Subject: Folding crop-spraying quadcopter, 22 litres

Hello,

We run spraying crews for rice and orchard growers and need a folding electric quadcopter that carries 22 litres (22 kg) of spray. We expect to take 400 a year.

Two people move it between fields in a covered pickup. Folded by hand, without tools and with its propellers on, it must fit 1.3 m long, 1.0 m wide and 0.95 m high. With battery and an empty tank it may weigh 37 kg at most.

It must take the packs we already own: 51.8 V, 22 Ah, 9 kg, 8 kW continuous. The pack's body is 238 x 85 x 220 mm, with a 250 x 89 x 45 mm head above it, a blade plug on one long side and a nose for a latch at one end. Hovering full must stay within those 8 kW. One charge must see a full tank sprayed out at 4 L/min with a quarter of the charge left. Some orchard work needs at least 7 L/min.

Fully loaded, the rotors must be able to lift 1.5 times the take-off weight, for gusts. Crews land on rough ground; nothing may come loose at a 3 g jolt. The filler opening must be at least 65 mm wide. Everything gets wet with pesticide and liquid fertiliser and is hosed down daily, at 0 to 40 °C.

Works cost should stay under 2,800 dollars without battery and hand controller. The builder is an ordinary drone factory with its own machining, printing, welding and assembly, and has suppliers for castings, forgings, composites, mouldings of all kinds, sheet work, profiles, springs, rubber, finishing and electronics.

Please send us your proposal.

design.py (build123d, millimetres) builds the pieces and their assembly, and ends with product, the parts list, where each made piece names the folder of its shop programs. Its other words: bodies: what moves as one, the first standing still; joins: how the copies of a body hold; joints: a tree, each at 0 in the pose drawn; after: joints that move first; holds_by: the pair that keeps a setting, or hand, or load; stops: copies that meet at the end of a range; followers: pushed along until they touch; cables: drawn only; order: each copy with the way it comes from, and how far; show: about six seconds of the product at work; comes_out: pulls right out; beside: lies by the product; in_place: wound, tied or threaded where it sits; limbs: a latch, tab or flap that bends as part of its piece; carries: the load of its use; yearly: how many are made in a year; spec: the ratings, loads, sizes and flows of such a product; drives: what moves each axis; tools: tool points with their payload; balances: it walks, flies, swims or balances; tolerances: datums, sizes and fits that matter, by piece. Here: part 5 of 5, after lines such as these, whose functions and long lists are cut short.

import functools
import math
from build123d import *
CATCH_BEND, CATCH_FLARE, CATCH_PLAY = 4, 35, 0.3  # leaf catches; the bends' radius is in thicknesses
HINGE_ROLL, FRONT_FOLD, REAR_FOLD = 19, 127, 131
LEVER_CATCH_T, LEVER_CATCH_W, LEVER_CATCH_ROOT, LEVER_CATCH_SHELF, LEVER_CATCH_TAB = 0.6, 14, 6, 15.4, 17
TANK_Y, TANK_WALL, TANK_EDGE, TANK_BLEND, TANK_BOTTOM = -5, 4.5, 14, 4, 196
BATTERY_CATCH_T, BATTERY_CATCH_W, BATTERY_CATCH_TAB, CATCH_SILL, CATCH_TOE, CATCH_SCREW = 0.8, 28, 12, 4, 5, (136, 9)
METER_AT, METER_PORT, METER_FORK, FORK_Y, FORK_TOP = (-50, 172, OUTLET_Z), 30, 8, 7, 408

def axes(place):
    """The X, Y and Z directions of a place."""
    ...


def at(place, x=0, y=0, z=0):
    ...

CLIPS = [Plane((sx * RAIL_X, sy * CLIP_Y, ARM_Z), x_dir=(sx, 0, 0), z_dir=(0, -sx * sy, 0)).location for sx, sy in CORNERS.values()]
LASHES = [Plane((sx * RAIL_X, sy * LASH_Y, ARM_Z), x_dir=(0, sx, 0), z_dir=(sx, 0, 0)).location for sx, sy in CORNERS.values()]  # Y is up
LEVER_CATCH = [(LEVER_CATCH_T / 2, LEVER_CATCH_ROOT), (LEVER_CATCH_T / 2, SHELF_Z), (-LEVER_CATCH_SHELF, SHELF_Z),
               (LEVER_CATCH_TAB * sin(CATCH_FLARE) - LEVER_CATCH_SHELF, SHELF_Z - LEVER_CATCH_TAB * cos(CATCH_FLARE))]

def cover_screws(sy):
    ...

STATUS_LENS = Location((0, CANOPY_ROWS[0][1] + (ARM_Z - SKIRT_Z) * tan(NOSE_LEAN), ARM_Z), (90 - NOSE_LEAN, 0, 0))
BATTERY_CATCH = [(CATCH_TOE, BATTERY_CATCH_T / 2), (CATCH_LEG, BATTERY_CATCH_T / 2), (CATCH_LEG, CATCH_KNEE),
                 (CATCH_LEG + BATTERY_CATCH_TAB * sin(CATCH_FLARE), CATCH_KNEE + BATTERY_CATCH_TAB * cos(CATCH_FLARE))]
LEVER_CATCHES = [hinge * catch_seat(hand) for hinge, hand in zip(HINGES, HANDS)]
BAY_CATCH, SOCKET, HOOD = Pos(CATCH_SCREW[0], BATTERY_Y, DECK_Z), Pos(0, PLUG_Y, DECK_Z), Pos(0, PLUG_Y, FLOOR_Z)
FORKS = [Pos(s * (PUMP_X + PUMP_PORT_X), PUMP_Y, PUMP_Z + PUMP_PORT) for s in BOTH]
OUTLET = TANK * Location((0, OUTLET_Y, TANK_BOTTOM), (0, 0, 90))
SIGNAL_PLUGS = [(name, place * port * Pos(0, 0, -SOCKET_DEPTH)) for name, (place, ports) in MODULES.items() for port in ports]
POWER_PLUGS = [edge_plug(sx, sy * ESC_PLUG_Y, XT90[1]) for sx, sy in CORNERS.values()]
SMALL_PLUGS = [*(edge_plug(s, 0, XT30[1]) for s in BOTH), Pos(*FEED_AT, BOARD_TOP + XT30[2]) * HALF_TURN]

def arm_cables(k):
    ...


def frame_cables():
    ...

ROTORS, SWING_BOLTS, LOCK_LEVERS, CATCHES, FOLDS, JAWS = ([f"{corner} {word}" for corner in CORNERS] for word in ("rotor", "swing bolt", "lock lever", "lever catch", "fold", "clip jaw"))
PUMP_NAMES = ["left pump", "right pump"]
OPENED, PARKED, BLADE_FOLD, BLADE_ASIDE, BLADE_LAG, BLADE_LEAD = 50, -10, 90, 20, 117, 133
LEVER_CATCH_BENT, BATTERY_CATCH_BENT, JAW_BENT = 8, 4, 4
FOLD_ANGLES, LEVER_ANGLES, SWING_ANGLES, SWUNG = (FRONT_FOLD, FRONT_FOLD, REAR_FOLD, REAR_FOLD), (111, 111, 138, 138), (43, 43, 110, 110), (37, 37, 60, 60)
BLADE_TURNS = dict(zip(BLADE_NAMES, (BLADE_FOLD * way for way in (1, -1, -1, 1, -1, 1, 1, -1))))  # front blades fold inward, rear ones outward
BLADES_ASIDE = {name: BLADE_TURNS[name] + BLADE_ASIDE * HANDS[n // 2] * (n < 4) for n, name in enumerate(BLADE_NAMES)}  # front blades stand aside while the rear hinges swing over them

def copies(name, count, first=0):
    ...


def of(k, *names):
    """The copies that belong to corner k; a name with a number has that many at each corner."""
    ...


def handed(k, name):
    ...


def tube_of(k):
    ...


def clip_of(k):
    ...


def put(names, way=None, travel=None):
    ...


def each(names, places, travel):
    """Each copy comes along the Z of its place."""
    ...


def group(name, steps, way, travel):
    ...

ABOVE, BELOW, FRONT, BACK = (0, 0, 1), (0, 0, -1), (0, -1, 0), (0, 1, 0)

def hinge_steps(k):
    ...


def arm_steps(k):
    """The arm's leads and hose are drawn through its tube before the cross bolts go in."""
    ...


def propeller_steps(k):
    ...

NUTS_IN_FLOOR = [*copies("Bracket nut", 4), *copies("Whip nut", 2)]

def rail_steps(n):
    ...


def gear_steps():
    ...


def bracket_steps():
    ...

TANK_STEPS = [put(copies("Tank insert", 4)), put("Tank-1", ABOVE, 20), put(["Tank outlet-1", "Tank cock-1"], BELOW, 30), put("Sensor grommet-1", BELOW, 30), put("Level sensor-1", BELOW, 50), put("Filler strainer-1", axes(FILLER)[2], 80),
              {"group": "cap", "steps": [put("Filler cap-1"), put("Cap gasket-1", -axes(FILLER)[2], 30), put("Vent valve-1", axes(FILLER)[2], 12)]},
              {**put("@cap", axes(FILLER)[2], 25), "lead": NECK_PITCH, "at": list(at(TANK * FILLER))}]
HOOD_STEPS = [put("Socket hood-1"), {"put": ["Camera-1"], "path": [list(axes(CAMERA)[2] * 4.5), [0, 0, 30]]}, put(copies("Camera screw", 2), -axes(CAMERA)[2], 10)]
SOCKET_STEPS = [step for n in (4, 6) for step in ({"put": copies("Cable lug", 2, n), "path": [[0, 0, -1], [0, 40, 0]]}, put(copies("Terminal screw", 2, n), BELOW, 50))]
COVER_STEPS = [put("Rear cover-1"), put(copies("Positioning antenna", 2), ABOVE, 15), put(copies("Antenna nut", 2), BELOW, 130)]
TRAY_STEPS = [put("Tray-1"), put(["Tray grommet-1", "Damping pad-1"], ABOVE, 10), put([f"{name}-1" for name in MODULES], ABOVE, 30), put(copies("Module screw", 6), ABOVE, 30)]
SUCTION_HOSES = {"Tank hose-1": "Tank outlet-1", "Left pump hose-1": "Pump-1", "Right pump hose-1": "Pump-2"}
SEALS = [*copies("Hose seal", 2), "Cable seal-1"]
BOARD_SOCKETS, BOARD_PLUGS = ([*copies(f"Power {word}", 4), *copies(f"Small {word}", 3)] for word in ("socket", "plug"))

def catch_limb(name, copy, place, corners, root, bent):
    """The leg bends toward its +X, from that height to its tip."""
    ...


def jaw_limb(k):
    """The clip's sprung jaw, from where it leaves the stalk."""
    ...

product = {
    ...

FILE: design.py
    "limbs": [
        *(catch_limb(CATCHES[k], *of(k, "Lever catch"), LEVER_CATCHES[k], LEVER_CATCH, LEVER_CATCH_ROOT, LEVER_CATCH_BENT) for k in range(4)),
        catch_limb("battery catch", "Battery catch-1", BAY_CATCH, BATTERY_CATCH, (CATCH_BEND + 1) * BATTERY_CATCH_T, BATTERY_CATCH_BENT),
        *(jaw_limb(k) for k in range(4)),
    ],
    "followers": [{"joint": JAWS[k], "between": [JAWS[k], tube_of(k)], "toward": -1} for k in range(4)],
    "stops": [
        *({"joint": FOLDS[k], "at": 0, "between": [handed(k, "socket"), handed(k, "base")]} for k in range(4)),
        *({"joint": FOLDS[k], "at": FOLD_ANGLES[k], "between": [tube_of(k), clip_of(k)]} for k in range(4)),
        *({"joint": LOCK_LEVERS[k], "at": 0, "between": [*of(k, "Lock lever"), handed(k, "socket")]} for k in range(4)),
        {"joint": "battery", "at": 0, "between": ["Battery-1", "Battery guide-1"]},
    ],
    # A rotor gives 0.095 N m an ampere. With a full tank it lifts 135 N, at about 3230 rpm and 5.4 N m; at its peak, 225 N. Its speed controller caps it at 4200 rpm.
    "drives": [
        *({"joint": ROTORS[k], "by": of(k, "Stator", "Magnet ring"), "rated": 5.5, "peak": 9, "speed": 25200, "brake": False} for k in range(4)),
        *({"joint": name, "by": of(n, "Pump", "Pump rotor"), "rated": 0.13, "peak": 0.3, "speed": 21000, "brake": False} for n, name in enumerate(PUMP_NAMES)),
    ],
    "tools": [{"on": "Tank-1", "at": [0, TANK_Y, 430], "payload_kg": 22}],
    "carries": [{"on": ["Tank-1"], "newtons": 216}],
    "balances": True,
    # Rails:
    #   51.8 V, 160 A in loaded hover and 350 A for seconds: battery, 400 A anti-spark socket, a plus and a minus lead of 6 AWG in each rail, two 240 A terminals a pole, distribution board.
    #   There is no stop button: the hand controller disarms the motors, and pulling the battery cuts all drives.
    #   12 V 4 A and 5 V 3 A: power module, fed by the board's 5 A outlet; it supplies the flight controller and, through it, the hub and the radio.
    # Rotor motors: a speed controller each (80 A, 150 A peak), on an XT90 outlet by two 10 AWG leads and on the hub by a signal cable; three 12 AWG phase leads on a 60 A plug. No brake, no encoder.
    # Lamps: the 12 V output of their speed controller.
    # Pumps: their own drivers, each on a 5 A fused XT30 outlet by a two-core lead and on the hub by a signal cable.
    # Flow meter, level sensor, status lamp and both radars: one cable each from the hub, with 12 V and signal. Camera: one cable from the radio, with 12 V and video.
    # Antennas: coax from the flight controller and from the radio. The radio's fan is its own.
    # All are tied to the frame about every 100 mm and sleeved in hinges and windows; ties and sleeves aren't drawn
    "cables": [*(line for k in range(4) for line in arm_cables(k)), *frame_cables()],
    "order": [
        put("Rear floor-1"), put(copies("Board post", 4), BELOW, 12), put(NUTS_IN_FLOOR, ABOVE, 10),
        *(step for n in range(2) for step in group(f"rail {n + 1}", rail_steps(n), ABOVE, 50)), put("Front plate-1", BELOW, 10), put(copies("Rail screw", 12), BELOW, 15),
        put(copies("Corner block", 4), ABOVE, 50), *(step for k in range(4) for step in hinge_steps(k)), put(copies("Block screw", 8), BELOW, 15),
        put([*copies("Cross member", 2), *copies("End member", 2)], ABOVE, 50),
        put(["Deck-1", "Front plate-2"], ABOVE, 10), put([*copies("Rail screw", 12, 12), *copies("Block screw", 8, 8)], ABOVE, 15),
        put(copies("Member bolt", 16), ABOVE, 60), put(copies("Member nut", 16), BELOW, 100),
        *group("board", [put("Distribution board-1"), put([*BOARD_SOCKETS, *copies("Power terminal", 4)], ABOVE, 10)], ABOVE, 50), put(copies("Board screw", 4), ABOVE, 50),
        put(copies("Cable lug", 4), ABOVE, 35), put(copies("Terminal screw", 4), ABOVE, 40), *({"put": [boot], "in_place": "threaded"} for boot in copies("Terminal boot", 4)), put(SEALS, BELOW, 10),
        *group("pumps", bracket_steps(), BELOW, 10), put([*copies("Bracket screw", 4), *copies("Whip antenna", 2)], BELOW, 15),
        put(["Battery socket-1", "Obstacle radar-1"], ABOVE, 45), put([*copies("Socket screw", 2), *copies("Radar screw", 2)], ABOVE, 45), *SOCKET_STEPS, put("Status lamp-1", FRONT, 25),
        *group("hood", HOOD_STEPS, BELOW, 10), put(copies("Hood screw", 2), BELOW, 12),
        put(copies("Battery guide", 2), ABOVE, 70), put(copies("Guide screw", 4), ABOVE, 25), put("Battery catch-1", ABOVE, 25), put(copies("Catch screw", 2), ABOVE, 80),
        *(step for k in range(4) for step in (put(clip_of(k), axes(CLIPS[k])[0], 10), put(of(k, ("Clip screw", 2)), axes(CLIPS[k])[0], 12))),
        *(step for k in range(4) for step in (put(of(k, "Arm strap"), axes(LASHES[k])[2], 10), put(of(k, ("Anchor screw", 2)), axes(LASHES[k])[2], 12))),
        *group("landing gear", gear_steps(), BELOW, 10), put(copies("Socket bolt", 4), ABOVE, 65),
        *(step for k in range(4) for step in arm_steps(k)), *each(BOARD_PLUGS, POWER_PLUGS + SMALL_PLUGS, 12),
        put(copies("Deck grommet", 2), ABOVE, 10), *group("tray", TRAY_STEPS, ABOVE, 10), put(copies("Tray screw", 4), ABOVE, 40),
        *each(copies("Signal plug", len(SIGNAL_PLUGS)), [place for _, place in SIGNAL_PLUGS], 6),
        *group("rear cover", COVER_STEPS, ABOVE, 100), put("Canopy-1", ABOVE, 100), put("Status lens-1", axes(STATUS_LENS)[2], 8),
        *each(copies("Cover screw", 8), cover_screws(-1) + cover_screws(1), 10),
        put(copies("Rail sleeve", 4), BELOW, 40), *group("tank", TANK_STEPS, ABOVE, 450),
        *(step for k in range(4) for step in group(f"tank screw {k + 1}", [put(of(k, "Tank screw")), put(of(k, "Tank washer"), ABOVE, 55)], BELOW, 55)),
        {"put": list(SUCTION_HOSES), "in_place": "threaded"}, put("Flow meter-1", BELOW, 20), put("Sensor plug-1", BELOW, 10),
        *(step for k in range(4) for step in propeller_steps(k)),
        put(["Battery-1", "Battery handle-1"], ABOVE, 300),
        put(["Battery-2", "Battery handle-2"], FRONT, 50), put(["Hand controller-1", "Controller screen-1"], FRONT, 50),
    ],
    "beside": ["Battery-2", "Hand controller-1", "Controller screen-1"],
    "show": [
        {"light": True, "seconds": 0.4},
        {"move": {**dict.fromkeys(ROTORS, 1080 + PARKED), **dict.fromkeys(PUMP_NAMES, 720)}, "seconds": 3, "steady": True},
        {"move": {**BLADES_ASIDE, **dict.fromkeys(CATCHES, LEVER_CATCH_BENT)}, "seconds": 0.6},
        {"move": dict.fromkeys(LOCK_LEVERS, OPENED), "seconds": 0.4},
        {"move": {**dict(zip(SWING_BOLTS, SWUNG)), **dict.fromkeys(CATCHES, 0)}, "seconds": 0.3},
        {"move": dict.fromkeys(FOLDS[:2], FRONT_FOLD), "seconds": 1.1},
        {"move": dict.fromkeys(FOLDS[2:], REAR_FOLD), "seconds": 1.1},
        {"move": BLADE_TURNS, "seconds": 0.3},
    ],
    "spec": {
        "grams": 33000,
        "volts": 51.8,
        "watts": 8000,
        "flows": [{"of": "water", "in": list(at(OUTLET, z=-5)), "out": list(at(fork, 0, FORK_Y, 20)), "open": {"tank cock": 0}, "shut": {"tank cock": 90}, "bore": 4} for fork in FORKS],
    },
}
